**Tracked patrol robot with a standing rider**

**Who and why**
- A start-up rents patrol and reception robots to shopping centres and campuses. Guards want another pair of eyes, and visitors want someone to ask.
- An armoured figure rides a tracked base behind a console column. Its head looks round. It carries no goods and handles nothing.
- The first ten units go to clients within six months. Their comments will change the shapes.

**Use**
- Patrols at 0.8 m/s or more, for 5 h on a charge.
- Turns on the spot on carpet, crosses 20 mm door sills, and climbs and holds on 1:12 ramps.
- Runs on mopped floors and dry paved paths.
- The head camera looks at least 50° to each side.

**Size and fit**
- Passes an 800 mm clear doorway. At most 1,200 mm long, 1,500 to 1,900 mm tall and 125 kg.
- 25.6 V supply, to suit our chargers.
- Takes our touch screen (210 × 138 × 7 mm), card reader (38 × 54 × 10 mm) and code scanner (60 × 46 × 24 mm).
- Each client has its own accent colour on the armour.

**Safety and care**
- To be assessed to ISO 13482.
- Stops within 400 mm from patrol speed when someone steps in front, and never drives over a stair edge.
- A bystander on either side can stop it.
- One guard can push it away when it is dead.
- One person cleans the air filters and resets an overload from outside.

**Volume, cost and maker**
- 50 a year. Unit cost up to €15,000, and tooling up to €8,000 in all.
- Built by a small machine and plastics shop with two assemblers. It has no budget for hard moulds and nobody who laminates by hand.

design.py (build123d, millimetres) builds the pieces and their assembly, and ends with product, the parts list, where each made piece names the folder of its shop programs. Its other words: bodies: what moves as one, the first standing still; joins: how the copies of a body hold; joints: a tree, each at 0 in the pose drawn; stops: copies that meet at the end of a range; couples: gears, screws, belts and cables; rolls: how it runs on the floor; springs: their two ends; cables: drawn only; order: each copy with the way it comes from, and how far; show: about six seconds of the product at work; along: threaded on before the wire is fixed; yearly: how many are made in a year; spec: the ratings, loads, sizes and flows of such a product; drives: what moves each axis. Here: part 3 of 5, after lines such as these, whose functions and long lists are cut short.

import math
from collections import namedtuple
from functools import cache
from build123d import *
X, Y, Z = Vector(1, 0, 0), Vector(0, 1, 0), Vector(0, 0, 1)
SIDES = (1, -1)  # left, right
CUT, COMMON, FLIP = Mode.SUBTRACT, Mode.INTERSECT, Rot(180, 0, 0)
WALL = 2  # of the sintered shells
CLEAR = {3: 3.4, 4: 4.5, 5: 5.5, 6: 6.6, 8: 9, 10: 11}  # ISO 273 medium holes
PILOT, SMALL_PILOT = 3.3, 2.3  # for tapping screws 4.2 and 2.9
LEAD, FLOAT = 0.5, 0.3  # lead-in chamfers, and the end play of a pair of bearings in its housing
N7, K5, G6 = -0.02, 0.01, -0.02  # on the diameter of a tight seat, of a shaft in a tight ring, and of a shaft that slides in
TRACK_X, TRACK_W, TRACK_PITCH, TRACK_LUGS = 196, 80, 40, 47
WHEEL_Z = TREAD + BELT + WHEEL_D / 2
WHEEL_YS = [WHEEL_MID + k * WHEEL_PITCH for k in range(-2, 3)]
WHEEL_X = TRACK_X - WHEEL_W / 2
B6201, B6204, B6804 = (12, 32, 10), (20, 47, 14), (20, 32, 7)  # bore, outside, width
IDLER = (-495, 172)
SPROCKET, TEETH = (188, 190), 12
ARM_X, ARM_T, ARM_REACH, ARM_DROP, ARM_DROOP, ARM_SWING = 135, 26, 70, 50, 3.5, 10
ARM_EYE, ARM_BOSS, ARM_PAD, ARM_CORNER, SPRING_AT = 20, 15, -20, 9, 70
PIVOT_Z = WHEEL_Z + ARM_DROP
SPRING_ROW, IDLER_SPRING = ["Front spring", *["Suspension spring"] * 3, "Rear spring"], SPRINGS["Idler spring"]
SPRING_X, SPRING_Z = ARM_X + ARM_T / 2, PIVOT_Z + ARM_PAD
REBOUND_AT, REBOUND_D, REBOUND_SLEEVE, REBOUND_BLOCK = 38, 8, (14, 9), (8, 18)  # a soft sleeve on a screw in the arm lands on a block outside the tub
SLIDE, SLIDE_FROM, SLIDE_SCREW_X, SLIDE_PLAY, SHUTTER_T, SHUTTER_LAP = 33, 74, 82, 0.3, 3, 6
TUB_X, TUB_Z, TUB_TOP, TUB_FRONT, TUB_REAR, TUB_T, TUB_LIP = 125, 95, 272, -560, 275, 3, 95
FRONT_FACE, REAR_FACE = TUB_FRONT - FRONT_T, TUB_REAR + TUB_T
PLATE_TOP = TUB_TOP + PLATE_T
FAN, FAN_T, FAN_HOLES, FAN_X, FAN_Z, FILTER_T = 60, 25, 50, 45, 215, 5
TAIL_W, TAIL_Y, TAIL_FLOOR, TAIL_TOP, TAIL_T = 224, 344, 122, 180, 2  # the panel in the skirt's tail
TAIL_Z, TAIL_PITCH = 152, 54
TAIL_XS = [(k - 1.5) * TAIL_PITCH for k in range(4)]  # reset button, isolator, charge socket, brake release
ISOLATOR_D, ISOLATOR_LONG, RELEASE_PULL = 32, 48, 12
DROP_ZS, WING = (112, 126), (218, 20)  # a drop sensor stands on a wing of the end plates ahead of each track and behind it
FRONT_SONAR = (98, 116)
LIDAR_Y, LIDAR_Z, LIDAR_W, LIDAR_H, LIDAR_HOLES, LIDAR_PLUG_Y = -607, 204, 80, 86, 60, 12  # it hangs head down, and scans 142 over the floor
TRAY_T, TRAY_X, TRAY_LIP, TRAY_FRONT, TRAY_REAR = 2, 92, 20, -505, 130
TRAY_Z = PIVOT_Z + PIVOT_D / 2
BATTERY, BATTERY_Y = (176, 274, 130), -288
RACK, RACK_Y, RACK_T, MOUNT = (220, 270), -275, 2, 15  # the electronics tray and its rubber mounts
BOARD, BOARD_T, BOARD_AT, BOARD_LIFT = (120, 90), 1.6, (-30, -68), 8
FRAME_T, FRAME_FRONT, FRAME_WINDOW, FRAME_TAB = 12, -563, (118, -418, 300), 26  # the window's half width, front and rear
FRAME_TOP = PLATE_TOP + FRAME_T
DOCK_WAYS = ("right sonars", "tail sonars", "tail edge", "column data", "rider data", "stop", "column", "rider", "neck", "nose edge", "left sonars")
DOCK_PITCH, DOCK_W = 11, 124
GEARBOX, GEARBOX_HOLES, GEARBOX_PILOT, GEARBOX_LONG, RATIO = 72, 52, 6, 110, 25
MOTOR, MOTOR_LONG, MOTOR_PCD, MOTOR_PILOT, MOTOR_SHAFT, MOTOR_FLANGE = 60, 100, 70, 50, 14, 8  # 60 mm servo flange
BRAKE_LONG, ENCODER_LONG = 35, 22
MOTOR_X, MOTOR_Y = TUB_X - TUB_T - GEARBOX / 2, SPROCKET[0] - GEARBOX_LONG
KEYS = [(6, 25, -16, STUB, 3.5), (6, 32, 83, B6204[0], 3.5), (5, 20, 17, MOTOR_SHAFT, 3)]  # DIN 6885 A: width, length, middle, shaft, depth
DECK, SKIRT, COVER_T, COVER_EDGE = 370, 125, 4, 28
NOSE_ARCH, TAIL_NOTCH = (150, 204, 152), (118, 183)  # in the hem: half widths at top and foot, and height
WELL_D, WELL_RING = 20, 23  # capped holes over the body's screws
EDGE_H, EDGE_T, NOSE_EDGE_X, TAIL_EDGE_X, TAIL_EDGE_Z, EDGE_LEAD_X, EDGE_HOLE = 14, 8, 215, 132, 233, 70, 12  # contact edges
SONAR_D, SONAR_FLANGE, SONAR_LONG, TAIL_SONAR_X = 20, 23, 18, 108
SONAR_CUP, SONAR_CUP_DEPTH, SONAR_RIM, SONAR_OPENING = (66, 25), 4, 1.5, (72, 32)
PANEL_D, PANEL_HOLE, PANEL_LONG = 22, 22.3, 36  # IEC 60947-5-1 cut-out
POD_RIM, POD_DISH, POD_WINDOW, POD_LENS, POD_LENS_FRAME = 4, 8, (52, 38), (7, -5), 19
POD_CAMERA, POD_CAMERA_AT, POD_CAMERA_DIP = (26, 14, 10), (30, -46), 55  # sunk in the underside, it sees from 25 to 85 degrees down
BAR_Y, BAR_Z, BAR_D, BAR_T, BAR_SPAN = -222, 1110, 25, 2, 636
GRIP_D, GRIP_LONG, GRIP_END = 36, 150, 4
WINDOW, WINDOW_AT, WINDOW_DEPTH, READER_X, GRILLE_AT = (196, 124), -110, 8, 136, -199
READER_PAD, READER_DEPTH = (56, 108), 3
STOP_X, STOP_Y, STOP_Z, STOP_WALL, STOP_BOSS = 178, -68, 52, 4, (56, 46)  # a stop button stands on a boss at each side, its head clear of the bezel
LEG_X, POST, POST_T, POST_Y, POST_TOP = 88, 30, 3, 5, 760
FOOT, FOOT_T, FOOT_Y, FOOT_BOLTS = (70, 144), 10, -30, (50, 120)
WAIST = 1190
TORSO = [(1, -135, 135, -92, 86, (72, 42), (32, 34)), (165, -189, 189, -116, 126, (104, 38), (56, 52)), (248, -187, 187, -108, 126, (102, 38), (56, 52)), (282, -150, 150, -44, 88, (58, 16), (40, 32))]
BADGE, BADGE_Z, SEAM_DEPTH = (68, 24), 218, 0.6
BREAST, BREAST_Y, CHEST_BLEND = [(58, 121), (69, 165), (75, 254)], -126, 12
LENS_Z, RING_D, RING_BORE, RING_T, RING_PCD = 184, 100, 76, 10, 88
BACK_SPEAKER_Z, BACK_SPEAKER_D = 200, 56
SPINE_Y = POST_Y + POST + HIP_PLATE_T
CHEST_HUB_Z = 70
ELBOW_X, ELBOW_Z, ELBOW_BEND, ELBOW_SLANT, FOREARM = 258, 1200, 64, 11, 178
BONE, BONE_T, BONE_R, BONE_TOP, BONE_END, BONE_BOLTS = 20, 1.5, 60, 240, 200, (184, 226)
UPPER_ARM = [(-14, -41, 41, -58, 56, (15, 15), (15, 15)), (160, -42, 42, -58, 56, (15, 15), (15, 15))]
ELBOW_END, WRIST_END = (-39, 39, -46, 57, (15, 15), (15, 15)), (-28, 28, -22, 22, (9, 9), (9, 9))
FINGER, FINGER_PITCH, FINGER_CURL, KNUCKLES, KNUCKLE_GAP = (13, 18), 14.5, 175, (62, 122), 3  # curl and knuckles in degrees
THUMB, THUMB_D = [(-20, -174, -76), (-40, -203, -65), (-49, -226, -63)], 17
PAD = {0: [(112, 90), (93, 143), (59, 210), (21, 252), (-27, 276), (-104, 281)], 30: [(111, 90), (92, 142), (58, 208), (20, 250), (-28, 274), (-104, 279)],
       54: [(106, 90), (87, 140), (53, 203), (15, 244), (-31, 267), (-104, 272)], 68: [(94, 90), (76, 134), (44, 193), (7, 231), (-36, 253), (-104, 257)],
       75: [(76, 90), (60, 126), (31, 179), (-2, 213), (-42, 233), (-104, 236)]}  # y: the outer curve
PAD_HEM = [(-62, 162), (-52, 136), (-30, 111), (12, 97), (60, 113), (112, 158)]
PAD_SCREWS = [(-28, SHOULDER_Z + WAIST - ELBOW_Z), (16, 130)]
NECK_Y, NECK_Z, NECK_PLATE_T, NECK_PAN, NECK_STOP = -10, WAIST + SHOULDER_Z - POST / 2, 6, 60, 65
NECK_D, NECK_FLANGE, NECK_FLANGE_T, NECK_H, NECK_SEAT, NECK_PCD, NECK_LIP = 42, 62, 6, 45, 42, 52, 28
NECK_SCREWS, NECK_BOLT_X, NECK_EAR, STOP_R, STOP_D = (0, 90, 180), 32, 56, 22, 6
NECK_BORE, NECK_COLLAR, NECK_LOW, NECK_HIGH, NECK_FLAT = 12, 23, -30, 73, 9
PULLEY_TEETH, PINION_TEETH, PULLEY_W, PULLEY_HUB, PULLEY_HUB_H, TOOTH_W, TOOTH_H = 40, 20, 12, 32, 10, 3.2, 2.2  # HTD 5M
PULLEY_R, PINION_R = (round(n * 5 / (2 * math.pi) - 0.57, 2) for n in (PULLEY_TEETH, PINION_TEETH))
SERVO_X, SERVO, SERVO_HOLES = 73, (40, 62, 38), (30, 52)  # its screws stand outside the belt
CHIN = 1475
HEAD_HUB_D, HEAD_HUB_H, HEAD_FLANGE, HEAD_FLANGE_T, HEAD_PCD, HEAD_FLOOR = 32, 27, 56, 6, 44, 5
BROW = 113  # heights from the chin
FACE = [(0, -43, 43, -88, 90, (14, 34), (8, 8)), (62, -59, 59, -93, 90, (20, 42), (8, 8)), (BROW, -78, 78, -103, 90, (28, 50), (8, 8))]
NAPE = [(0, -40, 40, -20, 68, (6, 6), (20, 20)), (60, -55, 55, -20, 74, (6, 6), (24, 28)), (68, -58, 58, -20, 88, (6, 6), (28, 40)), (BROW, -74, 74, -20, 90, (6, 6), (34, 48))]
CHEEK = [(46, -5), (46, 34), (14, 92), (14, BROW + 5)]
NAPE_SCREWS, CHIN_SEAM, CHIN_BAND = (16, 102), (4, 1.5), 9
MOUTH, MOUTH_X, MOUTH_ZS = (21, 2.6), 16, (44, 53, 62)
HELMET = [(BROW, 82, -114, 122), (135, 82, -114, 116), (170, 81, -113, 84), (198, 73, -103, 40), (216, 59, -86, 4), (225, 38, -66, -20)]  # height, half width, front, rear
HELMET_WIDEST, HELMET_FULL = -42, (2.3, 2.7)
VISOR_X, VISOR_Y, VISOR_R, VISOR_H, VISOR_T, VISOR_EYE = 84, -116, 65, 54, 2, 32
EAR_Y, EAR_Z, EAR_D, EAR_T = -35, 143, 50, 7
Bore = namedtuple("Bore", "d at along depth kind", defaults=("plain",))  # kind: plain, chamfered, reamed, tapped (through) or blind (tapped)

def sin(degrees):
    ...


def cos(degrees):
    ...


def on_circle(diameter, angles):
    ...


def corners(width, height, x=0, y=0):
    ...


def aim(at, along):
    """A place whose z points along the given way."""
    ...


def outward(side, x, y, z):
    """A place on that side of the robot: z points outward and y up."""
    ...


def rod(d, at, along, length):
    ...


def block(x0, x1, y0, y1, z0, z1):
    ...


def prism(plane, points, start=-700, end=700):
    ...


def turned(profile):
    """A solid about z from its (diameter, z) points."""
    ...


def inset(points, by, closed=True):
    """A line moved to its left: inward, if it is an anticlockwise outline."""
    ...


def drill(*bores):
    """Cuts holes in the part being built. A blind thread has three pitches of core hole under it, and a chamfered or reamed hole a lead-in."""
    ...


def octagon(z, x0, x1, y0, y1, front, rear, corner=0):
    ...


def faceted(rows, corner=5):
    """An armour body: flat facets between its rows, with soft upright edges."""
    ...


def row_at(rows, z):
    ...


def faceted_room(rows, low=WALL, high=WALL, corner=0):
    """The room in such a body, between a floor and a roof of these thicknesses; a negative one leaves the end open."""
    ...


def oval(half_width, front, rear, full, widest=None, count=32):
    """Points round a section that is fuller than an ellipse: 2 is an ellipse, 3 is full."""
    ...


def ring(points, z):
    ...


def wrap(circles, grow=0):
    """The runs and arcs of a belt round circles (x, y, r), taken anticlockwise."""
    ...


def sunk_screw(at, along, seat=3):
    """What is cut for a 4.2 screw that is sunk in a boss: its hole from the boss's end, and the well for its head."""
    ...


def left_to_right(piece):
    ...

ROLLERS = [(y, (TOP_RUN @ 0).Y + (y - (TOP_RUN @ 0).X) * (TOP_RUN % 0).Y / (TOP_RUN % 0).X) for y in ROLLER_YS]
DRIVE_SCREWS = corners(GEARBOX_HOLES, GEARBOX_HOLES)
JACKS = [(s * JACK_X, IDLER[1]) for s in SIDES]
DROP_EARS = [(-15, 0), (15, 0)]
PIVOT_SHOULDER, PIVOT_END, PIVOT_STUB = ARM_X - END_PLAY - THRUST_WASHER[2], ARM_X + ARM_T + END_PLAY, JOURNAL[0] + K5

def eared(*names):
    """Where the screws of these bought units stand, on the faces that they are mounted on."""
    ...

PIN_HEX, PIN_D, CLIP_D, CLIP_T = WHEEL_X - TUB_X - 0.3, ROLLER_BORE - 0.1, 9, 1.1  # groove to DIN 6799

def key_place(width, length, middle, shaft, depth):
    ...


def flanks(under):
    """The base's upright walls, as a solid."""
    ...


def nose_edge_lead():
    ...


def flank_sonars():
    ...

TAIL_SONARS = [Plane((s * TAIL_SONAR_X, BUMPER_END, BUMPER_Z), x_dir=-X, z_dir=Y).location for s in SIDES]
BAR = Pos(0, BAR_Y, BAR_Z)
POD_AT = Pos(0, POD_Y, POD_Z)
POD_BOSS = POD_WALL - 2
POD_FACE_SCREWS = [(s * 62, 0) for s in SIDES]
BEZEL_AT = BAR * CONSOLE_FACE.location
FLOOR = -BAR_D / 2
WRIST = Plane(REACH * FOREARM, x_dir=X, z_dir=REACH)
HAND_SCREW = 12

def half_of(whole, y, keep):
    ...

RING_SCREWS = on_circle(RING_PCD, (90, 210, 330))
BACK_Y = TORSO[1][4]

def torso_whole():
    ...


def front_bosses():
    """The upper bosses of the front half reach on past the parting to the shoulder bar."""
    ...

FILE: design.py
def make_torso_front():
    with BuildPart() as half:
        add(torso_whole())
        add(block(-200, 200, -200, NECK_Y, -10, 320).fuse(*front_bosses()), mode=COMMON)
    return half.part


def make_torso_back():
    with BuildPart() as half:
        add(half_of(torso_whole(), NECK_Y, Keep.TOP))
        add(front_bosses(), mode=CUT)
    return half.part


RING_FRONT = [(RING_D - 7, RING_T), (RING_D - 2, RING_T - 1.5), (RING_D, RING_T - 4)]
RING_INSIDE = [(RING_BORE + 6, RING_T), (RING_BORE, RING_T - 4), (RING_BORE, 0)]
RING_TAPS = [Bore(3, (x, y, 0), Z, 6, "blind") for x, y in RING_SCREWS]


def make_chest_ring():
    with BuildPart() as bezel:
        add(turned([*RING_FRONT, (RING_D, 0), *RING_INSIDE[::-1]]))
        drill(*RING_TAPS)
    return bezel.part


# ---------------------------------------------------------------- Arms

ELBOW = Plane((0, 0, 3), x_dir=X, z_dir=(0, -sin(ELBOW_SLANT), -cos(ELBOW_SLANT)))
BONE_ROOM = BONE / 2 + 0.25
GRIP_AT = Vector(0, BAR_Y, BAR_Z - ELBOW_Z)
PAD_SEAT = SPINE_Y + POST / 2


def pad_body(under):
    outlines = {s * (y - under * y / max(PAD)): inset(points, under, closed=False) for y, points in PAD.items() for s in SIDES}
    sections = []
    for y, points in sorted(outlines.items()):
        curve = [(x, y, z) for x, z in points]
        sections.append(Wire([Edge.make_spline(curve, parameters=list(range(len(curve)))), *Wire.make_polygon([curve[-1], (-130, y, 80), curve[0]], close=False).edges()]))
    hem = [(x, 0, z) for x, z in inset(PAD_HEM, under * 1.1, closed=False)]
    keep = Face(Wire([Edge.make_spline(hem), *Wire.make_polygon([hem[-1], (hem[-1][0], 0, 320), (-98 - under, 0, 320), (-98 - under, 0, hem[0][2]), hem[0]], close=False).edges()]))
    return Solid.make_loft(sections) & Solid.extrude(Pos(0, -100, 0) * keep, Y * 200)


@cache
def make_shoulder_pad_left():
    """A dome that is open toward the torso and round the arm; two screws hold it from behind."""
    flank = [(row[2] + 2 - ELBOW_X, row[0] + 1 + WAIST - ELBOW_Z) for row in TORSO]
    with BuildPart() as pad:
        add(pad_body(0))
        add(pad_body(WALL).cut(*(rod(13, (x, PAD_SEAT, z), Y, 30) for x, z in PAD_SCREWS)), mode=CUT)
        add(prism(Plane.XZ, [(-200, 0), *flank[1:], (flank[-1][0], 320), (-200, 320)]), mode=CUT)
        add(block(-120, UPPER_ARM[-1][2] + 1.5, UPPER_ARM[-1][3] - 1.5, PAD_SEAT, 0, 200), mode=CUT)
        for x, z in PAD_SCREWS:
            drill(*sunk_screw((x, PAD_SEAT, z), Y))
    return pad.part


def make_shoulder_pad_right():
    return left_to_right(make_shoulder_pad_left())


def make_upper_arm():
    """The same on both sides, so it has a boss for the pad's lower screw at each."""
    screws = [(s * PAD_SCREWS[1][0], PAD_SEAT, PAD_SCREWS[1][1]) for s in SIDES]
    with BuildPart() as arm:
        add(faceted(UPPER_ARM))
        split(bisect_by=ELBOW, keep=Keep.BOTTOM)
        add(faceted_room(UPPER_ARM).split(ELBOW.offset(-WALL), Keep.BOTTOM).cut(*(rod(10, at, -Y, 16) for at in screws)), mode=CUT)
        add([block(-BONE_ROOM, BONE_ROOM, -BONE_ROOM, BONE_ROOM, 0, 200), block(-BONE_ROOM, BONE_ROOM, -30, BONE_ROOM, -20, 30)], mode=CUT)
        drill(*(Bore(PILOT, at, -Y, 16) for at in screws))
    return arm.part


def shrunk(row, by):
    return (row[0] + by[0], row[1] - by[0], row[2] + by[1], row[3] - by[1], *row[4:])


def under_bone(z):
    return WRIST.from_local_coords((0, -BONE / 2, z))


def bone_room(start, end):
    return WRIST * block(-BONE_ROOM, BONE_ROOM, -BONE / 2, BONE / 2 + 0.5, start, end)


def make_forearm():
    with BuildPart() as room:
        loft([ELBOW * octagon(1, *shrunk(ELBOW_END, (WALL + 0.2, 4))), WRIST * octagon(-WALL, *shrunk(WRIST_END, (WALL, WALL + 0.5)))], ruled=True)
        add(WRIST * block(-BONE_ROOM - WALL, BONE_ROOM + WALL, -40, BONE_ROOM + WALL + 0.25, -30, 0), mode=CUT)
    with BuildPart() as arm:
        loft([ELBOW * octagon(2, *ELBOW_END, 5), WRIST * octagon(0, *WRIST_END, 5)], ruled=True)
        add([room.part, bone_room(-40, 1)], mode=CUT)
        drill(*sunk_screw(under_bone(-HAND_SCREW - 4), -WRIST.y_dir))
    return arm.part


@cache
def make_hand_left():
    """Four fingers with a groove at each knuckle curl over the grip, and the thumb lies on it."""
    middle = GRIP_D / 2 + 0.3 + FINGER[1] / 2
    across = lambda y, z0, z1: Plane.XZ.offset(-y) * octagon(0, -29, 29, GRIP_AT.Z + z0, GRIP_AT.Z + z1, (8, 6), (8, 6), 5)
    with BuildPart() as hand:
        loft([WRIST * octagon(0.5, *shrunk(WRIST_END, (1, 1)), 5), across(BAR_Y + 28, -14, 38), across(BAR_Y + 2, 12, 38)], ruled=True)
        for k in range(4):
            at = GRIP_AT + X * FINGER_PITCH * (k - 1.5)
            start, curl = 78, FINGER_CURL - (12 if k in (0, 3) else 0)
            stations = [0, *(knuckle + gap for knuckle in KNUCKLES for gap in (0, KNUCKLE_GAP)), curl]
            for n, (a, b) in enumerate(zip(stations, stations[1:])):
                radial, less = Vector(0, cos(start + a), sin(start + a)), 2 * (n % 2)
                with BuildSketch(Plane(at + radial * middle, x_dir=X, z_dir=X.cross(radial))):
                    RectangleRounded(FINGER[0] - less, FINGER[1] - less, (FINGER[0] - less) / 2 - 0.5)
                revolve(axis=Axis(at, X), revolution_arc=b - a)
            add(Pos(at + Vector(0, cos(start + curl), sin(start + curl)) * middle) * Solid.make_sphere(FINGER[0] / 2 - 0.2))
        for a, b in zip(THUMB, THUMB[1:]):
            add([rod(THUMB_D - 1, a, Vector(b) - Vector(a), math.dist(a, b)), Pos(b) * Solid.make_sphere(THUMB_D / 2)])
        add([rod(GRIP_D + 0.4, GRIP_AT - X * 80, X, 160), bone_room(0, BONE_END - FOREARM + 1)], mode=CUT)
        drill(*sunk_screw(under_bone(HAND_SCREW), -WRIST.y_dir))
    return hand.part


def make_hand_right():
    return left_to_right(make_hand_left())


# ---------------------------------------------------------------- Neck

NECK_TAPS = [Bore(4, (x, y, 0), -Z, NECK_PLATE_T, "tapped") for x, y in on_circle(NECK_PCD, NECK_SCREWS)]


def make_neck_plate():
    """Hangs under the shoulder bar. The stop pin runs in its curved slot; the servo's slots tension the belt."""
    rear, bolts = SPINE_Y + POST / 2 - NECK_Y, SPINE_Y - NECK_Y
    with BuildPart() as plate:
        with BuildSketch():
            Polygon((-NECK_EAR, -38), (SERVO_X + 24, -38), (SERVO_X + 24, 35), (NECK_EAR, 35), (NECK_EAR, rear), (21, rear), (21, bolts - 18), (-21, bolts - 18), (-21, rear), (-NECK_EAR, rear), align=None)
            fillet(vertices(), 4)
            Circle(NECK_LIP / 2, mode=CUT)
            with Locations([(s * NECK_BOLT_X, bolts) for s in SIDES]):
                Circle(CLEAR[6] / 2, mode=CUT)
            with Locations((SERVO_X, 0)):
                SlotOverall(18, 14, mode=CUT)
            with Locations(corners(*SERVO_HOLES, SERVO_X, 0)):
                SlotOverall(8, CLEAR[4], mode=CUT)
            with BuildLine(mode=Mode.PRIVATE) as arc:
                CenterArc((0, 0), STOP_R, 270 - NECK_STOP, 2 * NECK_STOP)
            SlotArc(arc.edge(), STOP_D + 0.6, mode=CUT)
        extrude(amount=-NECK_PLATE_T)
        drill(*NECK_TAPS)
    return plate.part


NECK_OUTSIDE = [(NECK_D - 2, NECK_H), (NECK_D, NECK_H - 1), (NECK_D, NECK_FLANGE_T), (NECK_FLANGE, NECK_FLANGE_T)]
NECK_INSIDE = [(B6804[1] + 2 * LEAD, 0), (B6804[1], LEAD), (B6804[1], NECK_SEAT + FLOAT), (NECK_LIP, NECK_SEAT + FLOAT), (NECK_LIP, NECK_H)]
NECK_HOLES = [Bore(CLEAR[4], (x, y, NECK_FLANGE_T), -Z, NECK_FLANGE_T) for x, y in on_circle(NECK_PCD, NECK_SCREWS)]


def make_neck_housing():
    """The outer rings slide in, and are shut between its lip and the neck plate."""
    with BuildPart() as housing:
        add(turned([*NECK_OUTSIDE, (NECK_FLANGE, 0), *NECK_INSIDE]))
        drill(*NECK_HOLES)
    return housing.part


NECK_END = B6804[0] - 0.03

NECK_UPPER = [(NECK_END - 2 * LEAD, NECK_HIGH), (NECK_END, NECK_HIGH - LEAD), (NECK_END, NECK_SEAT + 1), (B6804[0] + K5, NECK_SEAT), (B6804[0] + K5, NECK_SEAT - B6804[2]), (NECK_COLLAR, NECK_SEAT - B6804[2])]
NECK_LOWER = [(NECK_END - 2 * LEAD, NECK_LOW), (NECK_END, NECK_LOW + LEAD), (NECK_END, -1), (B6804[0] + K5, 0), (B6804[0] + K5, B6804[2]), (NECK_COLLAR, B6804[2])]
PULLEY_TOP = -NECK_PLATE_T - 2
SET_SCREWS, FLAT_W = (PULLEY_TOP - PULLEY_W - PULLEY_HUB_H / 2, CHIN - NECK_Z - HEAD_HUB_H + 8), 8


def make_neck_shaft():
    """Hollow for the head's cables, with a flat for each set screw."""
    with BuildPart() as shaft:
        add(turned([(NECK_BORE, NECK_LOW), *NECK_LOWER, *NECK_UPPER[::-1], (NECK_BORE, NECK_HIGH)]))
        add([block(-NECK_COLLAR, -NECK_FLAT, -10, 10, z - FLAT_W / 2, z + FLAT_W / 2) for z in SET_SCREWS], mode=CUT)
    return shaft.part


def pulley_grooves(teeth, radius):
    groove = Face(wrap([(radius - TOOTH_H + TOOTH_W / 2, 0, TOOTH_W / 2), (radius + 3, 0, TOOTH_W / 2)]))
    return [Rot(0, 0, 360 * k / teeth) * groove for k in range(teeth)]


PULLEY_OUTSIDE = [(PULLEY_HUB - 2 * LEAD, -PULLEY_W - PULLEY_HUB_H), (PULLEY_HUB, LEAD - PULLEY_W - PULLEY_HUB_H), (PULLEY_HUB, -PULLEY_W), (2 * PULLEY_R, -PULLEY_W), (2 * PULLEY_R, 0)]
PULLEY_HOLES = [Bore(5, (-PULLEY_HUB / 2, 0, SET_SCREWS[0] - PULLEY_TOP), X, 10, "tapped"), Bore(STOP_D + N7, (0, -STOP_R, -PULLEY_W), Z, PULLEY_W, "reamed")]


def make_neck_pulley():
    with BuildPart() as pulley:
        add(turned([(0, -PULLEY_W - PULLEY_HUB_H), *PULLEY_OUTSIDE, (0, 0)]))
        extrude(pulley_grooves(PULLEY_TEETH, PULLEY_R), PULLEY_W, dir=-Z, mode=CUT)
        drill(Bore(B6804[0], (0, 0, 0), -Z, PULLEY_W + PULLEY_HUB_H, "reamed"), *PULLEY_HOLES)
    return pulley.part


HEAD_SCREWS = on_circle(HEAD_PCD, (45, 135, 225, 315))
HEAD_HUB_OUTSIDE = [(HEAD_HUB_D - 2 * LEAD, -HEAD_HUB_H), (HEAD_HUB_D, LEAD - HEAD_HUB_H), (HEAD_HUB_D, -HEAD_FLANGE_T), (HEAD_FLANGE, -HEAD_FLANGE_T), (HEAD_FLANGE, 0)]
HEAD_HUB_SEAT = NECK_Z + NECK_HIGH - CHIN
HEAD_HUB_INSIDE = [(B6804[0] + 2 * LEAD, -HEAD_HUB_H), (B6804[0], LEAD - HEAD_HUB_H), (B6804[0], HEAD_HUB_SEAT), (NECK_BORE + 2, HEAD_HUB_SEAT), (NECK_BORE + 2, 0)]
HEAD_HUB_TAPS = [Bore(4, (x, y, 0), -Z, HEAD_FLANGE_T, "tapped") for x, y in HEAD_SCREWS] + [Bore(5, (-HEAD_HUB_D / 2, 0, NECK_Z + SET_SCREWS[1] - CHIN), X, 10, "tapped")]


def make_head_hub():
    with BuildPart() as hub:
        add(turned(HEAD_HUB_OUTSIDE + HEAD_HUB_INSIDE[::-1]))
        drill(*HEAD_HUB_TAPS)
    return hub.part


# ---------------------------------------------------------------- Head

EAR_LUG = VISOR_X - 4
CAMERA_Y, MIC_Y = -80, -78
NAPE_SEATS = [(CHEEK[0][0], NAPE_SCREWS[0]), (CHEEK[-1][0], NAPE_SCREWS[1])]


def cheek_side(back=0):
    line = inset(CHEEK, back, closed=False)
    return prism(Plane.YZ, [(-150, CHEEK[0][1]), *line, (-150, CHEEK[-1][1])])


def make_face_mask():
    """Cheeks and mouth, on a floor that is screwed to the neck, with a band under the chin that hides this; it carries camera, microphones, nape and helmet."""
    mics, camera = ([p.position - Z * CHIN for p in eared(name)] for name in ("Microphone board", "Head camera"))
    with BuildPart() as room:
        add(faceted_room(FACE, HEAD_FLOOR, -1, 8))
        add(cheek_side(WALL), mode=COMMON)
        add([rod(9, (0, y, z), -Y, 14) for y, z in NAPE_SEATS] + [rod(8, p, -Y, 30) for p in mics], mode=CUT)
        add([block(-20, 20, -120, CAMERA_Y, BROW - 3, BROW + 2), *(Pos(s * 73, EAR_Y) * block(-5, 5, -9, 9, BROW - 12, BROW + 2) for s in SIDES)], mode=CUT)
    with BuildPart() as face:
        add(faceted(FACE, 10))
        z, *chin = row_at(FACE, CHIN_SEAM[0])
        extrude(octagon(z, *shrunk(chin, (-5, -5))) - octagon(z, *shrunk(chin, (SEAM_DEPTH, SEAM_DEPTH)), 10), CHIN_SEAM[1], dir=Z, mode=CUT)
        add(cheek_side(), mode=COMMON)
        band = (*FACE[0][1:4], CHEEK[0][0], *FACE[0][5:])
        extrude(octagon(0, *shrunk(band, (1, 1)), 8) - octagon(0, *shrunk(band, (1 + WALL, 1 + WALL)), 8), CHIN_BAND, dir=-Z)
        add(room.part, mode=CUT)
        add([block(-20, 20, CAMERA_Y - 8, CAMERA_Y, BROW - 3, EAR_Z + 20), *(Pos(s * 72, EAR_Y) * block(-4, 4, -8, 8, BROW - 5, EAR_Z + 8) for s in SIDES)])
        add([rod(12, (s * EAR_LUG, EAR_Y, EAR_Z), -s * X, 14) for s in SIDES])
        add(block(-28, 28, 5, 60, NAPE_SCREWS[0] + 9, NAPE_SCREWS[1] - 9), mode=CUT)
        with BuildSketch(Plane.XZ.offset(80)):
            with Locations([(s * MOUTH_X, z) for s in SIDES for z in MOUTH_ZS]):
                SlotOverall(*MOUTH)
        extrude(amount=30, mode=CUT)
        drill(Bore(NECK_BORE + 4, (0, NECK_Y, 0), Z, HEAD_FLOOR), *(Bore(CLEAR[4], (x, NECK_Y + y, 0), Z, HEAD_FLOOR) for x, y in HEAD_SCREWS))
        drill(Bore(17, (0, CAMERA_Y, EAR_Z), -Y, 8), *(Bore(SMALL_PILOT, p, -Y, 9) for p in mics + camera))
        drill(*(Bore(SMALL_PILOT, (0, y, z), -Y, 14) for y, z in NAPE_SEATS), *(Bore(SMALL_PILOT, (s * EAR_LUG, EAR_Y, EAR_Z), -s * X, 14) for s in SIDES))
    return face.part


def make_nape():
    with BuildPart() as nape:
        add(faceted(NAPE, 8))
        add(faceted_room(NAPE, WALL, -1, 6).cut(*(rod(10, (0, y, z), Y, 100) for y, z in NAPE_SEATS)), mode=CUT)
        add(cheek_side(), mode=CUT)
        for y, z in NAPE_SEATS:
            drill(Bore(CLEAR[3], (0, y, z), Y, 4), Bore(6.5, (0, y + 3, z), Y, 100))
    return nape.part


def helmet_body(under):
    """The crown, or the room in it."""
    rows = [(z - under * share, w - under * 1.1, front + under * 1.1, rear - under * 1.6) for (z, w, front, rear), share in zip(HELMET, (-1, 0, 0.2, 0.6, 0.9, 1))]
    return Solid.make_loft([ring(oval(w, front, rear, HELMET_FULL, HELMET_WIDEST), z) for z, w, front, rear in rows])


def visor_plan(grow):
    face = Face.make_rect(2 * (VISOR_X + grow), 300)
    return Pos(0, VISOR_Y - grow + 150, EAR_Z - VISOR_H / 2) * face.fillet_2d(VISOR_R + grow, face.vertices())


def visor_side():
    return Solid.extrude(Plane.YZ.offset(-100) * Face(wrap([(EAR_Y, EAR_Z, VISOR_H / 2), (-160, EAR_Z, VISOR_H / 2)])), X * 200)


def make_helmet():
    """A crown that runs out to a peak behind, with a seat for the visor and a window for the camera."""
    with BuildPart() as helmet:
        add(helmet_body(0))
        add(Solid.extrude(visor_plan(0), Z * VISOR_H) & visor_side())
        add(helmet_body(WALL), mode=CUT)
        extrude(octagon(BROW, -70, 70, -96, 60, (28, 46), (20, 20)), 4, dir=Z, mode=CUT)
        add([block(-EAR_LUG, EAR_LUG, EAR_Y - 9, EAR_Y + 9, BROW, EAR_Z + 9), block(-28, 28, -130, -90, EAR_Z - 16, EAR_Z + 16)], mode=CUT)
        drill(Bore(CLEAR[3], (100, EAR_Y, EAR_Z), -X, 200))
    return helmet.part


def make_visor():
    with BuildPart() as visor:
        extrude(visor_plan(VISOR_T), VISOR_H, dir=Z)
        extrude(visor_plan(0), VISOR_H, dir=Z, mode=CUT)
        add(visor_side(), mode=COMMON)
        drill(Bore(4, (100, EAR_Y, EAR_Z), -X, 200), Bore(VISOR_EYE + 0.2, (0, VISOR_Y - VISOR_T, EAR_Z), Y, 2 * VISOR_T))
    return visor.part


def make_ear_cap():
    with BuildPart() as cap:
        Cylinder(EAR_D / 2, EAR_T, align=(Align.CENTER, Align.CENTER, Align.MIN))
        fillet(cap.edges().sort_by(Axis.Z)[-1], 3)
        drill(Bore(EAR_D - 18, (0, 0, EAR_T), -Z, 1), Bore(6.5, (0, 0, EAR_T), -Z, EAR_T - 3), Bore(CLEAR[3], (0, 0, 0), Z, EAR_T))
    return cap.part


# ---------------------------------------------------------------- Standard parts

HEADS = {"ISO4762": {3: (5.5, 3), 4: (7, 4), 5: (8.5, 5), 6: (10, 6), 8: (13, 8)}, "ISO7380": {4: (7.6, 2.2), 6: (10.5, 3.3), 8: (14, 4.4)},
         "ISO7045": {3: (5.6, 2.4)}, "TAPPING": {2.9: (5.5, 2.4), 4.2: (8, 3.5)}}
NUTS = {4: (7, 3.2, 5), 6: (10, 5.2, 7), 8: (13, 6.8, 9), 10: (16, 8.4, 11.4), PANEL_D: (27, 5, 5), ISOLATOR_D: (38, 6, 6)}  # across flats, height, height with insert


def hexagon(flats, z, height):
    return prism(Plane.XY, on_circle(flats / cos(30), range(0, 360, 60)), z, z + height)


@cache
def screw(standard, d, length):
    tip = (0.2 * d, 0.8 * d) if standard == "TAPPING" else (0.8 * d, 0.1 * d)
    shank = [(0, -length), (tip[0], -length), (d, tip[1] - length), (d, 0)]
    with BuildPart() as part:
        if standard == "ISO4017":
            add([turned([*shank, (0, 0)]), hexagon(NUTS[d][0], 0, 0.64 * d)])
        elif standard == "ISO4026":
            add(turned([*shank, (0, 0)]))
            add(hexagon(d / 2, -d / 2, d), mode=CUT)
        else:
            head, high = HEADS[standard][d]
            crown = [(head, 0.9 * high), (0.9 * head, high)] if standard == "ISO4762" else [(head, 0.2 * high), (0.88 * head, 0.5 * high), (0.5 * head, high)]
            add(turned([*shank, (head, 0), *crown, (0, high)]))
            add(hexagon(d * (0.75 if standard == "ISO4762" else 0.55), 0.45 * high, high), mode=CUT)
    return part.part


@cache
def nut(d, locking=False):
    flats, high, higher = NUTS[d]
    with BuildPart() as part:
        add(hexagon(flats, 0, high))
        if locking:
            add(turned([(0, high), (0.94 * flats, high), (0.8 * flats, higher), (0, higher)]))
        drill(Bore(d, (0, 0, 0), Z, higher))
    return part.part


@cache
def tube(bore, outside, length):
    """A washer, bush, spacer, seal or bearing ring."""
    return turned([(bore, 0), (outside, 0), (outside, length), (bore, length)])


def rings(bearing):
    """A ball bearing's inner and outer ring; its balls aren't drawn"""
    bore, outside, width = bearing
    between = bore + 0.32 * (outside - bore)
    return tube(bore, between, width), tube(between + 0.6, outside, width)


def o_ring(bore, cord):
    return Solid.make_torus((bore + cord) / 2, cord / 2)


def clinch_nut(d, shank, body, high):
    return turned([(d, -0.9), (shank, -0.9), (shank, 0), (body, 0), (body, high), (d, high)])


def make_roller_clip():
    with BuildPart() as clip:
        add(tube(CLIP_D, 18.5, CLIP_T))
        add(block(0, 10, -4, 4, 0, 2), mode=CUT)
    return clip.part


def dowel(d, length):
    return turned([(0, 0), (0.8 * d, 0), (d, 0.1 * d), (d, length - 0.1 * d), (0.8 * d, length), (0, length)])


def make_key(width, length, *seat):
    with BuildPart() as key:
        with BuildSketch():
            SlotOverall(length, width)
        extrude(amount=width)
    return key.part


# ---------------------------------------------------------------- Bought units

Unit = namedtuple("Unit", "size ears ports ear_z ear_t hole", defaults=(0, 3, CLEAR[4]))  # ports: name -> where its plug stands, and its way
PLUG = 4


def top(height, **spots):
    return {name: ((x, y, height), Z) for name, (x, y) in spots.items()}


DOCK_XS = {way: DOCK_PITCH * (k - len(DOCK_WAYS) // 2) for k, way in enumerate(DOCK_WAYS)}
UNITS = {
    "Battery": Unit(BATTERY, [], {"plus": ((50, BATTERY[1] / 2, 100), Y), "minus": ((-50, BATTERY[1] / 2, 100), Y), "charge": ((-46, BATTERY[1] / 2, 70), Y)}),
    "Fuse holder": Unit((46, 26, 24), [(-30, 0), (30, 0)], top(24, feed=(14, 0), load=(-14, 0))),
    "Contactor": Unit((46, 46, 54), [(0, -29), (0, 29)], top(54, feed=(0, -14), left=(12, 14), right=(-12, 14), coil=(15, -2), tap=(-15, -2))),
    "Precharge resistor": Unit((14, 28, 14), [(0, -19), (0, 19)], top(14, feed=(0, -7), load=(0, 7))),
    "Distribution block": Unit((70, 44, 20), [(-41, 0), (41, 0)], top(20, right=(-26, 14), plus=(-13, 14), minus=(0, 14), drives=(13, 14), left=(26, 14), right_logic=(-13, 0), left_logic=(13, 0),
                                                                 five=(-26, -14), board=(-13, -14), relay=(0, -14), twelve=(13, -14), chassis=(26, -14))),
    "Motor driver": Unit((76, 100, 30), corners(50, 112), top(30, plus=(0, -38), minus=(0, -22), logic=(22, -38), motor=(0, -4), encoder=(0, 12), speed=(-22, -22), bus=(0, 26), link=(0, 40))),
    "Safety relay": Unit((84, 34, 40), [(-49, 0), (49, 0)], top(40, supply=(-35, 0), first=(-21, 0), second=(-7, 0), reset=(7, 0), brakes=(21, 0), buttons=(35, 0),
                                                            monitor=(-35, 10), tail=(-21, 10), interlocks=(-7, 10), feed=(7, -10), twelve=(21, -10), neck=(21, 10), nose=(35, 10))),
    "Safety module": Unit((36, 44, 26), [(-23, 0), (23, 0)], top(26, relay=(-8, 15), left=(8, 15), right=(-8, 5), scanner=(8, 5), **{f"drop {k}": spot for k, spot in enumerate(corners(16, 10, 0, -10), 1)})),
    "Dock socket": Unit((DOCK_W, 40, FRAME_T), [(s * (DOCK_W / 2 + 5), 0) for s in SIDES], top(FRAME_T, **{way: (x, -13) for way, x in DOCK_XS.items()})),
    "Dock plug": Unit((DOCK_W, 36, 14), [(s * (DOCK_W / 2 + 5), 11) for s in SIDES], top(14, **{way: (x, 8) for way, x in DOCK_XS.items()})),
    "Converter 12 V": Unit((56, 62, 22), [(0, -37), (0, 37)], top(22, feed=(0, -7), computer=(0, -21), column=(0, 7), rider=(0, 21), neck=(-16, 21))),
    "Converter 5 V": Unit((56, 62, 22), [(0, -37), (0, 37)], top(22, feed=(0, 7), router=(0, -7))),
    "Navigation computer": Unit((140, 110, 28), corners(152, 80), top(28, supply=(55, 42), rider=(30, 42), can=(0, 42), column=(20, -42), lidar=(0, -42), router=(55, -42), board=(-30, -42), imu=(-55, -42))),
    "Router": Unit((48, 76, 18), [(0, -44), (0, 44)], top(18, supply=(12, 28), lan=(-12, 28))),
    "Inertial sensor": Unit((30, 24, 12), [(-21, 0), (21, 0)], top(12, usb=(0, 0))),
    "Drop sensor": Unit((20, 18, 20), DROP_EARS, {"bus": ((0, 9, 12), Y)}, hole=CLEAR[3]),
    "Display computer": Unit((70, 56, 18), [(-41, 0), (41, 0)], {"supply": ((-11, -28, 10), -Y), "scanner": ((0, -28, 10), -Y), "lan": ((11, -28, 10), -Y), **top(18, screen=(0, 16), reader=(24, 16), speaker=(-24, 0), camera=(-8, -16))}),
    "Screen": Unit((210, 138, 7), corners(222, 100), top(7, video=(0, 40)), 5, 2, CLEAR[3]),
    "Card reader": Unit((38, 54, 10), [(0, -33), (0, 33)], top(10, usb=(0, 0)), 8, 2, CLEAR[3]),
    "Console speaker": Unit((132, 30, 10), [(-72, 0), (72, 0)], top(10, audio=(-56, 0)), 8, 2, CLEAR[3]),
    "Code scanner": Unit((60, 46, 24), POD_FACE_SCREWS, top(24, usb=(0, -5)), 0, 2, CLEAR[3]),
    "Chest hub": Unit((64, 80, 20), [(0, -46), (0, 46)], {"supply": ((32, -24, 10), X), "data": ((32, -4, 10), X), "servo": ((32, 24, 10), X), "speaker": ((-32, 20, 10), -X), "camera": ((0, 20, 20), Z), "head": ((18, 40, 12), Y)}),
    "Back speaker": Unit((58, 58, 18), [(-35, 0), (35, 0)], top(18, audio=(0, 0)), 8, 2, CLEAR[3]),
    "Microphone board": Unit((44, 30, 5), [(0, -21), (0, 21)], top(5, audio=(0, 0)), 0, 2, CLEAR[3]),
    "Head camera": Unit((18, 34, 10), [(-15, 0), (15, 0)], top(10, usb=(0, 8), audio=(0, -8)), 0, 2, CLEAR[3]),
}
SLIM_PLUGS = {"Head camera": (3.8, 2), "Code scanner": (3.8, 2)}  # board plugs, which pass through the neck liner and the mast's grommet
IN_TUB = ("Fuse holder", "Contactor", "Precharge resistor")
ON_DECK = ("Distribution block", "Motor driver", "Safety relay", "Safety module", "Converter 12 V", "Converter 5 V", "Dock socket")
ON_RACK = ("Navigation computer", "Router", "Inertial sensor")
ON_BEZEL = ("Screen", "Card reader", "Console speaker")
TRAY_TOP, RACK_AT = TRAY_Z + TRAY_T, Pos(0, RACK_Y, PLATE_TOP + MOUNT)
TRUNK, HEAD, NECK = Pos(0, 0, WAIST), Pos(0, 0, CHIN), Pos(0, NECK_Y, NECK_Z)


def upright(x, y, z, way):
    """A place on an upright face: z points forward (-1) or back (1), and y up."""
    return Plane((x, y, z), x_dir=-way * X, z_dir=way * Y).location


def behind_bezel(x, y, depth):
    return BEZEL_AT * Pos(x, y, -depth) * FLIP


def scanner_window():
    """The code scanner's front, with a square frame round its lens."""
    (width, height), front = POD_WINDOW, POD_DISH - POD_BOSS
    frame = Pos(*POD_LENS, front) * block(-POD_LENS_FRAME / 2, POD_LENS_FRAME / 2, -POD_LENS_FRAME / 2, POD_LENS_FRAME / 2, -1.5, 0)
    return block(0.3 - width / 2, width / 2 - 0.3, 0.3 - height / 2, height / 2 - 0.3, front, 0) + frame - rod(7, (*POD_LENS, front - 2), Z, 4)


PLACES = {
    "Battery": [Pos(0, BATTERY_Y, TRAY_TOP)],
    "Fuse holder": [Pos(0, -48, TRAY_TOP)],
    "Contactor": [Pos(0, y, TRAY_TOP) for y in (19, 89)],
    "Precharge resistor": [Pos(-32, 89, TRAY_TOP)],
    "Distribution block": [Pos(0, -95, PLATE_TOP)],
    "Motor driver": [Pos(s * 76, 156, PLATE_TOP) for s in SIDES],
    "Safety relay": [Pos(0, 236, PLATE_TOP)],
    "Safety module": [Pos(-70, 68, PLATE_TOP)],
    "Dock socket": [Pos(0, FRAME_WINDOW[2] - 22, PLATE_TOP)],
    "Dock plug": [Pos(0, FRAME_WINDOW[2] - 2, FRAME_TOP)],
    "Converter 12 V": [Pos(82, FOOT_Y, PLATE_TOP)],
    "Converter 5 V": [Pos(-82, FOOT_Y, PLATE_TOP)],
    "Navigation computer": [RACK_AT * Pos(0, 70, RACK_T)],
    "Router": [RACK_AT * Pos(66, -60, RACK_T)],
    "Inertial sensor": [RACK_AT * Pos(-70, -4, RACK_T)],
    "Drop sensor": [upright(s * TRACK_X, y, z, way) for y, z, way in zip((FRONT_FACE, REAR_FACE), DROP_ZS, (-1, 1)) for s in SIDES],
    "Display computer": [BAR * Pos(0, -76, FLOOR)],
    "Screen": [behind_bezel(0, WINDOW_AT, WINDOW_DEPTH)],
    "Card reader": [behind_bezel(READER_X, WINDOW_AT, READER_DEPTH + WALL)],
    "Console speaker": [behind_bezel(0, GRILLE_AT, WALL)],
    "Code scanner": [POD_AT * Pos(0, POD_BOSS, 0) * Rot(-90, 0, 0)],
    "Chest hub": [upright(0, SPINE_Y - POST / 2, WAIST + CHEST_HUB_Z, -1)],
    "Back speaker": [upright(0, BACK_Y - WALL, WAIST + BACK_SPEAKER_Z, -1)],
    "Microphone board": [upright(0, MIC_Y, CHIN + MOUTH_ZS[1], 1)],
    "Head camera": [upright(0, CAMERA_Y, CHIN + EAR_Z, 1)],
}
SNOUTS = {  # what stands out in front of a unit's mounting face
    "Back speaker": lambda: turned([(0, 0), (BACK_SPEAKER_D, 0), (BACK_SPEAKER_D, -3), (BACK_SPEAKER_D - 8, -4), (BACK_SPEAKER_D - 10, -3), (16, -3), (12, -5), (0, -5)]),
    "Head camera": lambda: turned([(0, 0), (16, 0), (16, -15), (12, -15), (10, -13), (0, -13)]),
    "Code scanner": scanner_window,
    "Drop sensor": lambda: rod(10, (0, -1, 12), Z - Y, 14),  # looks down and out at 45 degrees
    "Dock plug": lambda: block(7 - DOCK_W / 2, DOCK_W / 2 - 7, -16, -3, -9, 0),
}
MOUTHS = {  # what another unit plugs into, or a hand reaches into
    "Dock socket": lambda: block(6.7 - DOCK_W / 2, DOCK_W / 2 - 6.7, 3.7, 17.3, 2, FRAME_T),
    "Battery": lambda: [Pos(0, s * 86, BATTERY[2]) * (block(-55, 55, -32, 32, -34, 0) - block(-55, 55, -8, 8, -10, 0)) for s in SIDES],
}


def plug_body(at, way, x=5, y=4):
    """A keyed plug in its socket."""
    return aim(at, way) * prism(Plane.XY, [(-x, -y), (x, -y), (x, y - 2), (x - 2, y), (-x, y)], -1, PLUG)


def make_unit(name):
    """A cased unit with its mounting ears and its plugs."""
    unit = UNITS[name]
    width, depth, height = unit.size
    with BuildPart() as part:
        with BuildSketch():
            RectangleRounded(width, depth, 2.5)
        extrude(amount=height)
        chamfer(part.edges().group_by(Axis.Z)[-1], 1.5)
        for x, y in unit.ears:
            inward = (0, y) if abs(x) > width / 2 else (x, 0)
            add(Solid.extrude(Pos(0, 0, unit.ear_z) * Face(wrap([(x, y, unit.hole / 2 + 3), (*inward, unit.hole / 2 + 3)])), Z * unit.ear_t))
        add([plug_body(*port, *SLIM_PLUGS.get(name, ())) for port in unit.ports.values()])
        if name in SNOUTS:
            add(SNOUTS[name]())
        if name in MOUTHS:
            add(MOUTHS[name](), mode=CUT)
        if unit.ears:
            drill(*(Bore(unit.hole, (x, y, unit.ear_z), Z, unit.ear_t) for x, y in unit.ears))
    return part.part


GEAR_MIDDLE = (0, 0, -GEARBOX / 2)
MOTOR_SCREWS = on_circle(MOTOR_PCD, (45, 135, 225, 315))


def gearbox_output(grow=0):
    return turned([(0, -58 - grow), (56 + 2 * grow, -58 - grow), (56 + 2 * grow, -50 + grow), (30 + 2 * grow, -50 + grow), (30 + 2 * grow, 2 + grow), (0, 2 + grow)])


def gearbox_input(grow=0):
    profile = [(0, 16 - grow), (18 + 2 * grow, 16 - grow), (26 + 2 * grow, 29 + grow), (12 + 2 * grow, 29 + grow), (12 + 2 * grow, 75 - grow), (28 + 2 * grow, 75 - grow), (28 + 2 * grow, 106 + grow), (0, 106 + grow)]
    return turned([(d, GEARBOX_LONG - z) for d, z in profile])


GEARBOX_TAPS = [Bore(6, (x, y, 0), -Z, 14, "blind") for x, y in DRIVE_SCREWS] + [Bore(5, (-GEARBOX_LONG, y, z - GEARBOX / 2), X, 11, "blind") for y, z in MOTOR_SCREWS]


def make_gearbox():
    """Two planetary stages and a bevel stage with a hollow output; the motor lies along -x."""
    half = GEARBOX / 2
    with BuildPart() as case:
        with BuildSketch():
            RectangleRounded(GEARBOX, GEARBOX, 5)
        extrude(amount=-GEARBOX)
        with BuildSketch(Plane((-GEARBOX_LONG, 0, -half), z_dir=X)):
            RectangleRounded(MOTOR + 2, MOTOR + 2, 4)
        extrude(amount=20)
        add([rod(MOTOR + 1, GEAR_MIDDLE, -X, GEARBOX_LONG - 1), rod(B6204[1] - 0.04, (0, 0, 0), Z, GEARBOX_PILOT)])
        add([gearbox_output(0.05), aim((-GEARBOX_LONG, 0, -half), X) * gearbox_input(0.05), rod(40, (0, 0, 2), Z, 5), rod(MOTOR_PILOT + 0.04, (-GEARBOX_LONG, 0, -half), X, 4)], mode=CUT)
        drill(*GEARBOX_TAPS)
    return case.part


def keyed_bore(key, start, end):
    width, length, middle, shaft, depth = key
    return rod(shaft, (0, 0, start), Z, end - start) + block(0, shaft / 2 - depth + width + 0.3, -width / 2, width / 2, start, end)


def make_gearbox_output():
    with BuildPart() as output:
        add(gearbox_output())
        add(keyed_bore(KEYS[0], -33.5, 2), mode=CUT)
    return output.part


def make_gearbox_input():
    with BuildPart() as pinion:
        add(gearbox_input())
        add(keyed_bore(KEYS[2], 0, 31), mode=CUT)
    return pinion.part


BRAKE_END = -MOTOR_LONG - BRAKE_LONG
DRIVE_PORTS = {"motor": ((0, MOTOR / 2, -60), Y), "brake": ((0, 27, -MOTOR_LONG - BRAKE_LONG / 2), Y), "encoder": ((0, 24, BRAKE_END - ENCODER_LONG / 2), Y)}
RELEASE_PORT = ((0, -43, -MOTOR_LONG - 2), Z)


def motor_rotor(grow=0):
    profile = [(10, BRAKE_END - 10 - grow), (10, -88 - grow), (30, -88 - grow), (30, -20 + grow), (MOTOR_SHAFT, -20 + grow), (MOTOR_SHAFT, 30)]
    return turned([(0, profile[0][1]), *((d + 2 * grow, z) for d, z in profile), (0, 30)])


def make_motor_rotor():
    with BuildPart() as rotor:
        add(motor_rotor())
        with BuildSketch(key_place(*KEYS[2])):
            SlotOverall(KEYS[2][1], KEYS[2][0])
        extrude(amount=KEYS[2][0], mode=CUT)
    return rotor.part


def make_motor():
    with BuildPart() as motor:
        with BuildSketch():
            RectangleRounded(MOTOR, MOTOR, 2.5)
            with Locations(MOTOR_SCREWS):
                Circle(CLEAR[5] / 2, mode=CUT)
        extrude(amount=-MOTOR_FLANGE)
        with BuildSketch():
            RegularPolygon(MOTOR / 2, 8, major_radius=False, rotation=22.5)
        extrude(amount=-MOTOR_LONG)
        add([rod(MOTOR_PILOT, (0, 0, 0), Z, 3), plug_body(*DRIVE_PORTS["motor"])])
        add(motor_rotor(0.05), mode=CUT)
    return motor.part


def motor_tail(port, d, start, length):
    """The brake or the encoder, on the rotor's tail."""
    with BuildPart() as tail:
        add([rod(d, (0, 0, start), -Z, length), plug_body(*DRIVE_PORTS[port])])
        add(motor_rotor(0.05), mode=CUT)
    return tail.part


def make_motor_brake():
    """Its release lever lies in a case under it, in which a Bowden cable ends."""
    (x, y, z), way = RELEASE_PORT
    with BuildPart() as brake:
        add([motor_tail("brake", 54, -MOTOR_LONG, BRAKE_LONG), block(-3.5, 3.5, y - 5, -26, BRAKE_END + 2, z)])
    return brake.part


FAN_PORT = ((0, FAN / 2, FAN_T / 2), Y)


def make_fan():
    with BuildPart() as fan:
        with BuildSketch():
            RectangleRounded(FAN, FAN, 4)
            Circle(FAN / 2 - 3, mode=CUT)
            Circle(13)
            with PolarLocations(FAN / 4 + 4, 7):
                Rectangle(FAN / 2 - 10, 1.5)
            with Locations(corners(FAN_HOLES, FAN_HOLES)):
                Circle(CLEAR[4] / 2, mode=CUT)
        extrude(amount=FAN_T)
        add(plug_body(*FAN_PORT))
    return fan.part


def make_fan_filter():
    """The fans draw through it and keep the electronics' room over the pressure outside. Its grid unclips to free the mat, which isn't drawn"""
    with BuildPart() as frame:
        with BuildSketch():
            RectangleRounded(FAN, FAN, 4)
            with GridLocations(11, 11, 4, 4):
                Rectangle(9.5, 9.5, mode=CUT)
            with Locations(corners(FAN_HOLES, FAN_HOLES)):
                Circle(CLEAR[4] / 2, mode=CUT)
        extrude(amount=FILTER_T)
    return frame.part


def make_nose_edge():
    """A rubber contact strip, stuck round the nose over its hem."""
    low = NOSE_ARCH[2] + 2
    with BuildPart() as edge:
        add(flanks(-EDGE_T))
        add(block(-NOSE_EDGE_X, NOSE_EDGE_X, -700, FRONT_FACE, low, low + EDGE_H), mode=COMMON)
        add(flanks(0), mode=CUT)
        add(nose_edge_lead() * plug_body((0, 0, 0), Z, 4, 3))
    return edge.part


def make_tail_edge():
    with BuildPart() as edge:
        Box(2 * TAIL_EDGE_X, EDGE_H, EDGE_T, align=(Align.CENTER, Align.CENTER, Align.MIN))
        fillet(edge.edges().group_by(Axis.Z)[-1], 4)
        add(plug_body((0, 0, 0), -Z, 4, 3))
    return edge.part


def make_well_cap():
    """A soft plug with a raised rim, a little larger than its hole."""
    return turned([(0, 0), (WELL_D - 4, 0), (WELL_D - 3, 2), (WELL_RING - 3, 2), (WELL_RING, 0.8), (WELL_RING, 0), (WELL_D + 0.3, 0), (WELL_D + 0.3, 1 - COVER_T), (WELL_D - 1, -COVER_T), (0, -COVER_T)])


LIDAR_TAPS = [Bore(5, (x, y, 0), Z, 9, "blind") for x, y in corners(LIDAR_HOLES, LIDAR_HOLES)]
LIDAR_PORTS = {"safety": ((0, -LIDAR_PLUG_Y, 0), -Z), "data": ((0, LIDAR_PLUG_Y, 0), -Z)}


def make_laser_scanner():
    with BuildPart() as scanner:
        with BuildSketch():
            RectangleRounded(LIDAR_W, LIDAR_W, 12)
        extrude(amount=48)
        add([turned([(0, 48), (70, 48), (58, LIDAR_H - 3), (52, LIDAR_H), (0, LIDAR_H)]), *(plug_body(*port) for port in LIDAR_PORTS.values())])
        drill(*LIDAR_TAPS)
    return scanner.part


POD_CAMERA_PORT = ((0, 0, POD_CAMERA[2]), Z)


def make_pod_camera():
    with BuildPart() as camera:
        with BuildSketch():
            RectangleRounded(*POD_CAMERA[:2], 1.5)
        extrude(amount=POD_CAMERA[2])
        add(plug_body(*POD_CAMERA_PORT, *SLIM_PLUGS["Code scanner"]))
        drill(Bore(7, (0, 0, 0), Z, 0.5), Bore(4, (8, 0, 0), Z, 0.5))
    return camera.part


def make_release_knob():
    """It pulls out only with its key."""
    with BuildPart() as knob:
        add(turned([(0, -24), (11.9, -24), (11.9, 20), (36, 22), (36, 28), (30, 31), (14, 31), (14, 32), (0, 32)]))
        add(block(-1, 1, -4, 4, 24, 32), mode=CUT)
    return knob.part


def make_sonar():
    with BuildPart() as sonar:
        add(turned([(0, 1), (SONAR_D - 4, 1), (SONAR_D - 3, 2), (SONAR_FLANGE - 3, 2), (SONAR_FLANGE, 0.8), (SONAR_FLANGE, 0), (SONAR_D, 0), (SONAR_D, PLUG - SONAR_LONG), (0, PLUG - SONAR_LONG)]))
        add(Pos(0, 0, PLUG - SONAR_LONG) * FLIP * plug_body((0, 0, 0), Z, 8, 4))
    return sonar.part


def panel_body(front, d=PANEL_D, long=PANEL_LONG, plug=(8, 5)):
    """A panel part: its front, a threaded barrel, and its plug behind."""
    return turned([*front, (d, 0), (d, -12), (d - 1, -12), (d - 1, PLUG - long), (0, PLUG - long)]) + Pos(0, 0, PLUG - long) * FLIP * plug_body((0, 0, 0), Z, *plug)


def make_isolator():
    with BuildPart() as switch:
        add([panel_body([(0, 8), (40, 8), (44, 0)], ISOLATOR_D, ISOLATOR_LONG, (13, 5)), block(-4, 4, -19, 19, 8, 26)])
    return switch.part


LENS_LONG = 30


def make_chest_camera():
    """Its black front fills the chest ring; its flange lies behind the breastplate."""
    front = [(0, -6), (10, -6), (14, -4), (24, -4), (26, -6), (34, -6), (36, -4.5), (RING_BORE - 8, -7), (RING_BORE - 0.4, -7)]
    with BuildPart() as camera:
        add([turned([*front, (RING_BORE - 0.4, 0), (RING_D - 4, 0), (RING_D - 4, 3), (56, 3), (56, LENS_LONG), (0, LENS_LONG)]), plug_body((0, 0, LENS_LONG), Z)])
        drill(*(Bore(CLEAR[3], (x, y, 0), Z, 3) for x, y in RING_SCREWS))
    return camera.part


def make_grip():
    ribs = [point for k in range(6) for point in ((GRIP_D, 8 * k + 5), (GRIP_D - 3, 8 * k + 6), (GRIP_D - 3, 8 * k + 7), (GRIP_D, 8 * k + 8))]
    bore = BAR_D - 0.8  # as sold; it is stretched over the bar
    return turned([(bore, 0), (GRIP_D, 0), *ribs, (GRIP_D, GRIP_LONG - 2), (GRIP_D - 4, GRIP_LONG), (0, GRIP_LONG), (0, GRIP_LONG - GRIP_END), (bore, GRIP_LONG - GRIP_END)])


def make_rubber_mount():
    return turned([(0, -6), (4, -6), (4, 0), (MOUNT, 0), (MOUNT, MOUNT), (4, MOUNT), (4, MOUNT - 7), (0, MOUNT - 7)])


def make_grommet(hole, wall):
    return turned([(hole - 5, -2), (hole, -2), (hole + 3, 0), (hole, 0), (hole, wall), (hole + 3, wall), (hole, wall + 2), (hole - 5, wall + 2)])


SERVO_SHAFT, PINION_SCREW = 8, -25
SERVO_PORTS = {"data": ((0, -SERVO[1] / 2, 16), -Y), "supply": ((0, -SERVO[1] / 2, 28), -Y)}
SERVO_TAPS = [Bore(4, (x, y, 0), Z, 8, "blind") for x, y in corners(*SERVO_HOLES)]


def make_neck_servo():
    with BuildPart() as servo:
        with BuildSketch():
            RectangleRounded(*SERVO[:2], 3)
        extrude(amount=SERVO[2])
        add([plug_body(*port) for port in SERVO_PORTS.values()])
        drill(Bore(SERVO_SHAFT + 0.1, (0, 0, 0), Z, 20.1), *SERVO_TAPS)
    return servo.part


def make_servo_shaft():
    with BuildPart() as shaft:
        add(rod(SERVO_SHAFT, (0, 0, 20), -Z, 49))
        add(block(SERVO_SHAFT / 2 - 0.5, 5, -5, 5, -30, -10), mode=CUT)
    return shaft.part


PINION_TAP = Bore(4, (10, 0, PINION_SCREW), -X, 8, "tapped")


def make_servo_pulley():
    high, low, flange = PULLEY_TOP - 1.5, PULLEY_TOP - PULLEY_W + 0.5, 2 * PINION_R + 5
    with BuildPart() as pulley:
        add(turned([(SERVO_SHAFT, high + 1), (flange, high + 1), (flange, high), (2 * PINION_R, high), (2 * PINION_R, low), (flange, low), (flange, low - 1), (20, low - 1), (20, -29), (SERVO_SHAFT, -29)]))
        extrude([Pos(0, 0, low) * groove for groove in pulley_grooves(PINION_TEETH, PINION_R)], high - low, dir=Z, mode=CUT)
        drill(PINION_TAP)
    return pulley.part


def make_neck_belt():
    """Its teeth aren't drawn"""
    circles = [(0, 0, PULLEY_R), (SERVO_X, 0, PINION_R)]
    with BuildPart() as belt:
        with BuildSketch(Plane.XY.offset(PULLEY_TOP - PULLEY_W + 1)):
            add(Face(wrap(circles, 1.6)))
            add(Face(wrap(circles)), mode=CUT)
        extrude(amount=9)
    return belt.part


# ---------------------------------------------------------------- Where the copies stand

LEGS = [Pos(s * LEG_X, 0, DECK) for s in SIDES]
ARMS = [Pos(s * ELBOW_X, 0, ELBOW_Z) for s in SIDES]
STATIONS = [(s, y) for s in SIDES for y in WHEEL_YS]

HUBS = [(s, y, WHEEL_Z) for s, y in STATIONS] + [(s, *IDLER) for s in SIDES]
WHEELS = [outward(s, WHEEL_X, y, z) for s, y, z in HUBS]
SWING_ARMS = [Plane((s * SPRING_X - ARM_T / 2, y - ARM_REACH, PIVOT_Z), x_dir=Y, z_dir=X).location for s, y in STATIONS]
SPRING_SEATS = [Pos(s * SPRING_X, y - ARM_REACH + SPRING_AT, SPRING_Z) for s, y in STATIONS]
REBOUNDS = [outward(s, ARM_X, y - ARM_REACH + REBOUND_AT, PIVOT_Z) for s, y in STATIONS]
REBOUND_Z = PIVOT_Z - REBOUND_AT * sin(ARM_DROOP) - (REBOUND_SLEEVE[0] + REBOUND_BLOCK[0]) / 2
REBOUND_BLOCKS = [Pos(s * (TUB_X + REBOUND_BLOCK[0] / 2), y - ARM_REACH + REBOUND_AT, REBOUND_Z) for s, y in STATIONS]
PIVOT_ENDS = [outward(s, PIVOT_END, y - ARM_REACH, PIVOT_Z) for s, y in STATIONS]
ROLLER_PINS = [outward(s, TUB_X, y, z) for s in SIDES for y, z in ROLLERS]
HOUSINGS = [outward(s, TUB_X, *SPROCKET) for s in SIDES]
GEARBOXES = [Plane((s * (TUB_X - TUB_T), *SPROCKET), x_dir=Y, z_dir=s * X).location for s in SIDES]
MOTORS = [upright(s * MOTOR_X, MOTOR_Y, SPROCKET[1], 1) for s in SIDES]
FANS = [upright(s * FAN_X, REAR_FACE, FAN_Z, 1) * Rot(0, 0, 90 * s) for s in SIDES]
PORTS = [upright(x, TUB_REAR, TAIL_Z, 1) for x in TAIL_XS]
JACK_SEATS = [upright(x, FRONT_FACE, z, -1) for x, z in JACKS]
SLIDE_SEATS = [Pos(s * SLIDE_SCREW_X, IDLER[0], IDLER[1] + SLIDE / 2) for s in SIDES]
RESET, ISOLATOR, CHARGE_SOCKET, RELEASE = (upright(x, TAIL_Y, TAIL_Z, 1) for x in TAIL_XS)
LIDAR = Pos(0, LIDAR_Y, LIDAR_Z) * FLIP
FRONT_SONARS = [upright(s * FRONT_SONAR[0], FRONT_FACE, FRONT_SONAR[1], -1) for s in SIDES]
BOARD_PLACE = RACK_AT * Pos(*BOARD_AT, BOARD_LIFT)
STOPS = [BAR * outward(s, STOP_X, STOP_Y, STOP_Z) for s in SIDES]
CHEST_CAMERA = upright(0, BREAST_Y + WALL, WAIST + LENS_Z, 1)
SERVO_AT = NECK * Pos(SERVO_X, 0, 0)


def spread(places, spots, z=0):
    return [place * Pos(x, y, z) for place in places for x, y in spots]


def lifted(places, z):
    return [place * Pos(0, 0, z) for place in places]


def over_ears(*names):
    return [p * Pos(0, 0, UNITS[name].ear_z + UNITS[name].ear_t) for name in names for p in eared(name)]


def sonars():
    return FRONT_SONARS + lifted(flank_sonars(), -SONAR_CUP_DEPTH) + TAIL_SONARS


def seats_of(spring):
    return [seat for seat, name in zip(SPRING_SEATS, 2 * SPRING_ROW) if name == spring]


# ---------------------------------------------------------------- Harness

RED, RETURN, POWER, SIGNAL, DATA, SAFETY = (f"{colour} plastic" for colour in ("#c0281e", "black", "#d9741a", "grey", "#2456a8", "#e6c21e"))
BEND, BOWDEN_BEND = 3, 15  # diameters


def socket(place, at, way, out=PLUG):
    """Where a cable leaves a plug, and its way."""
    plane = Plane(place * aim(at, way))
    return plane.origin + plane.z_dir * out, plane.z_dir


def plug(name, port, k=1):
    return socket(PLACES[name][k - 1], *UNITS[name].ports[port])
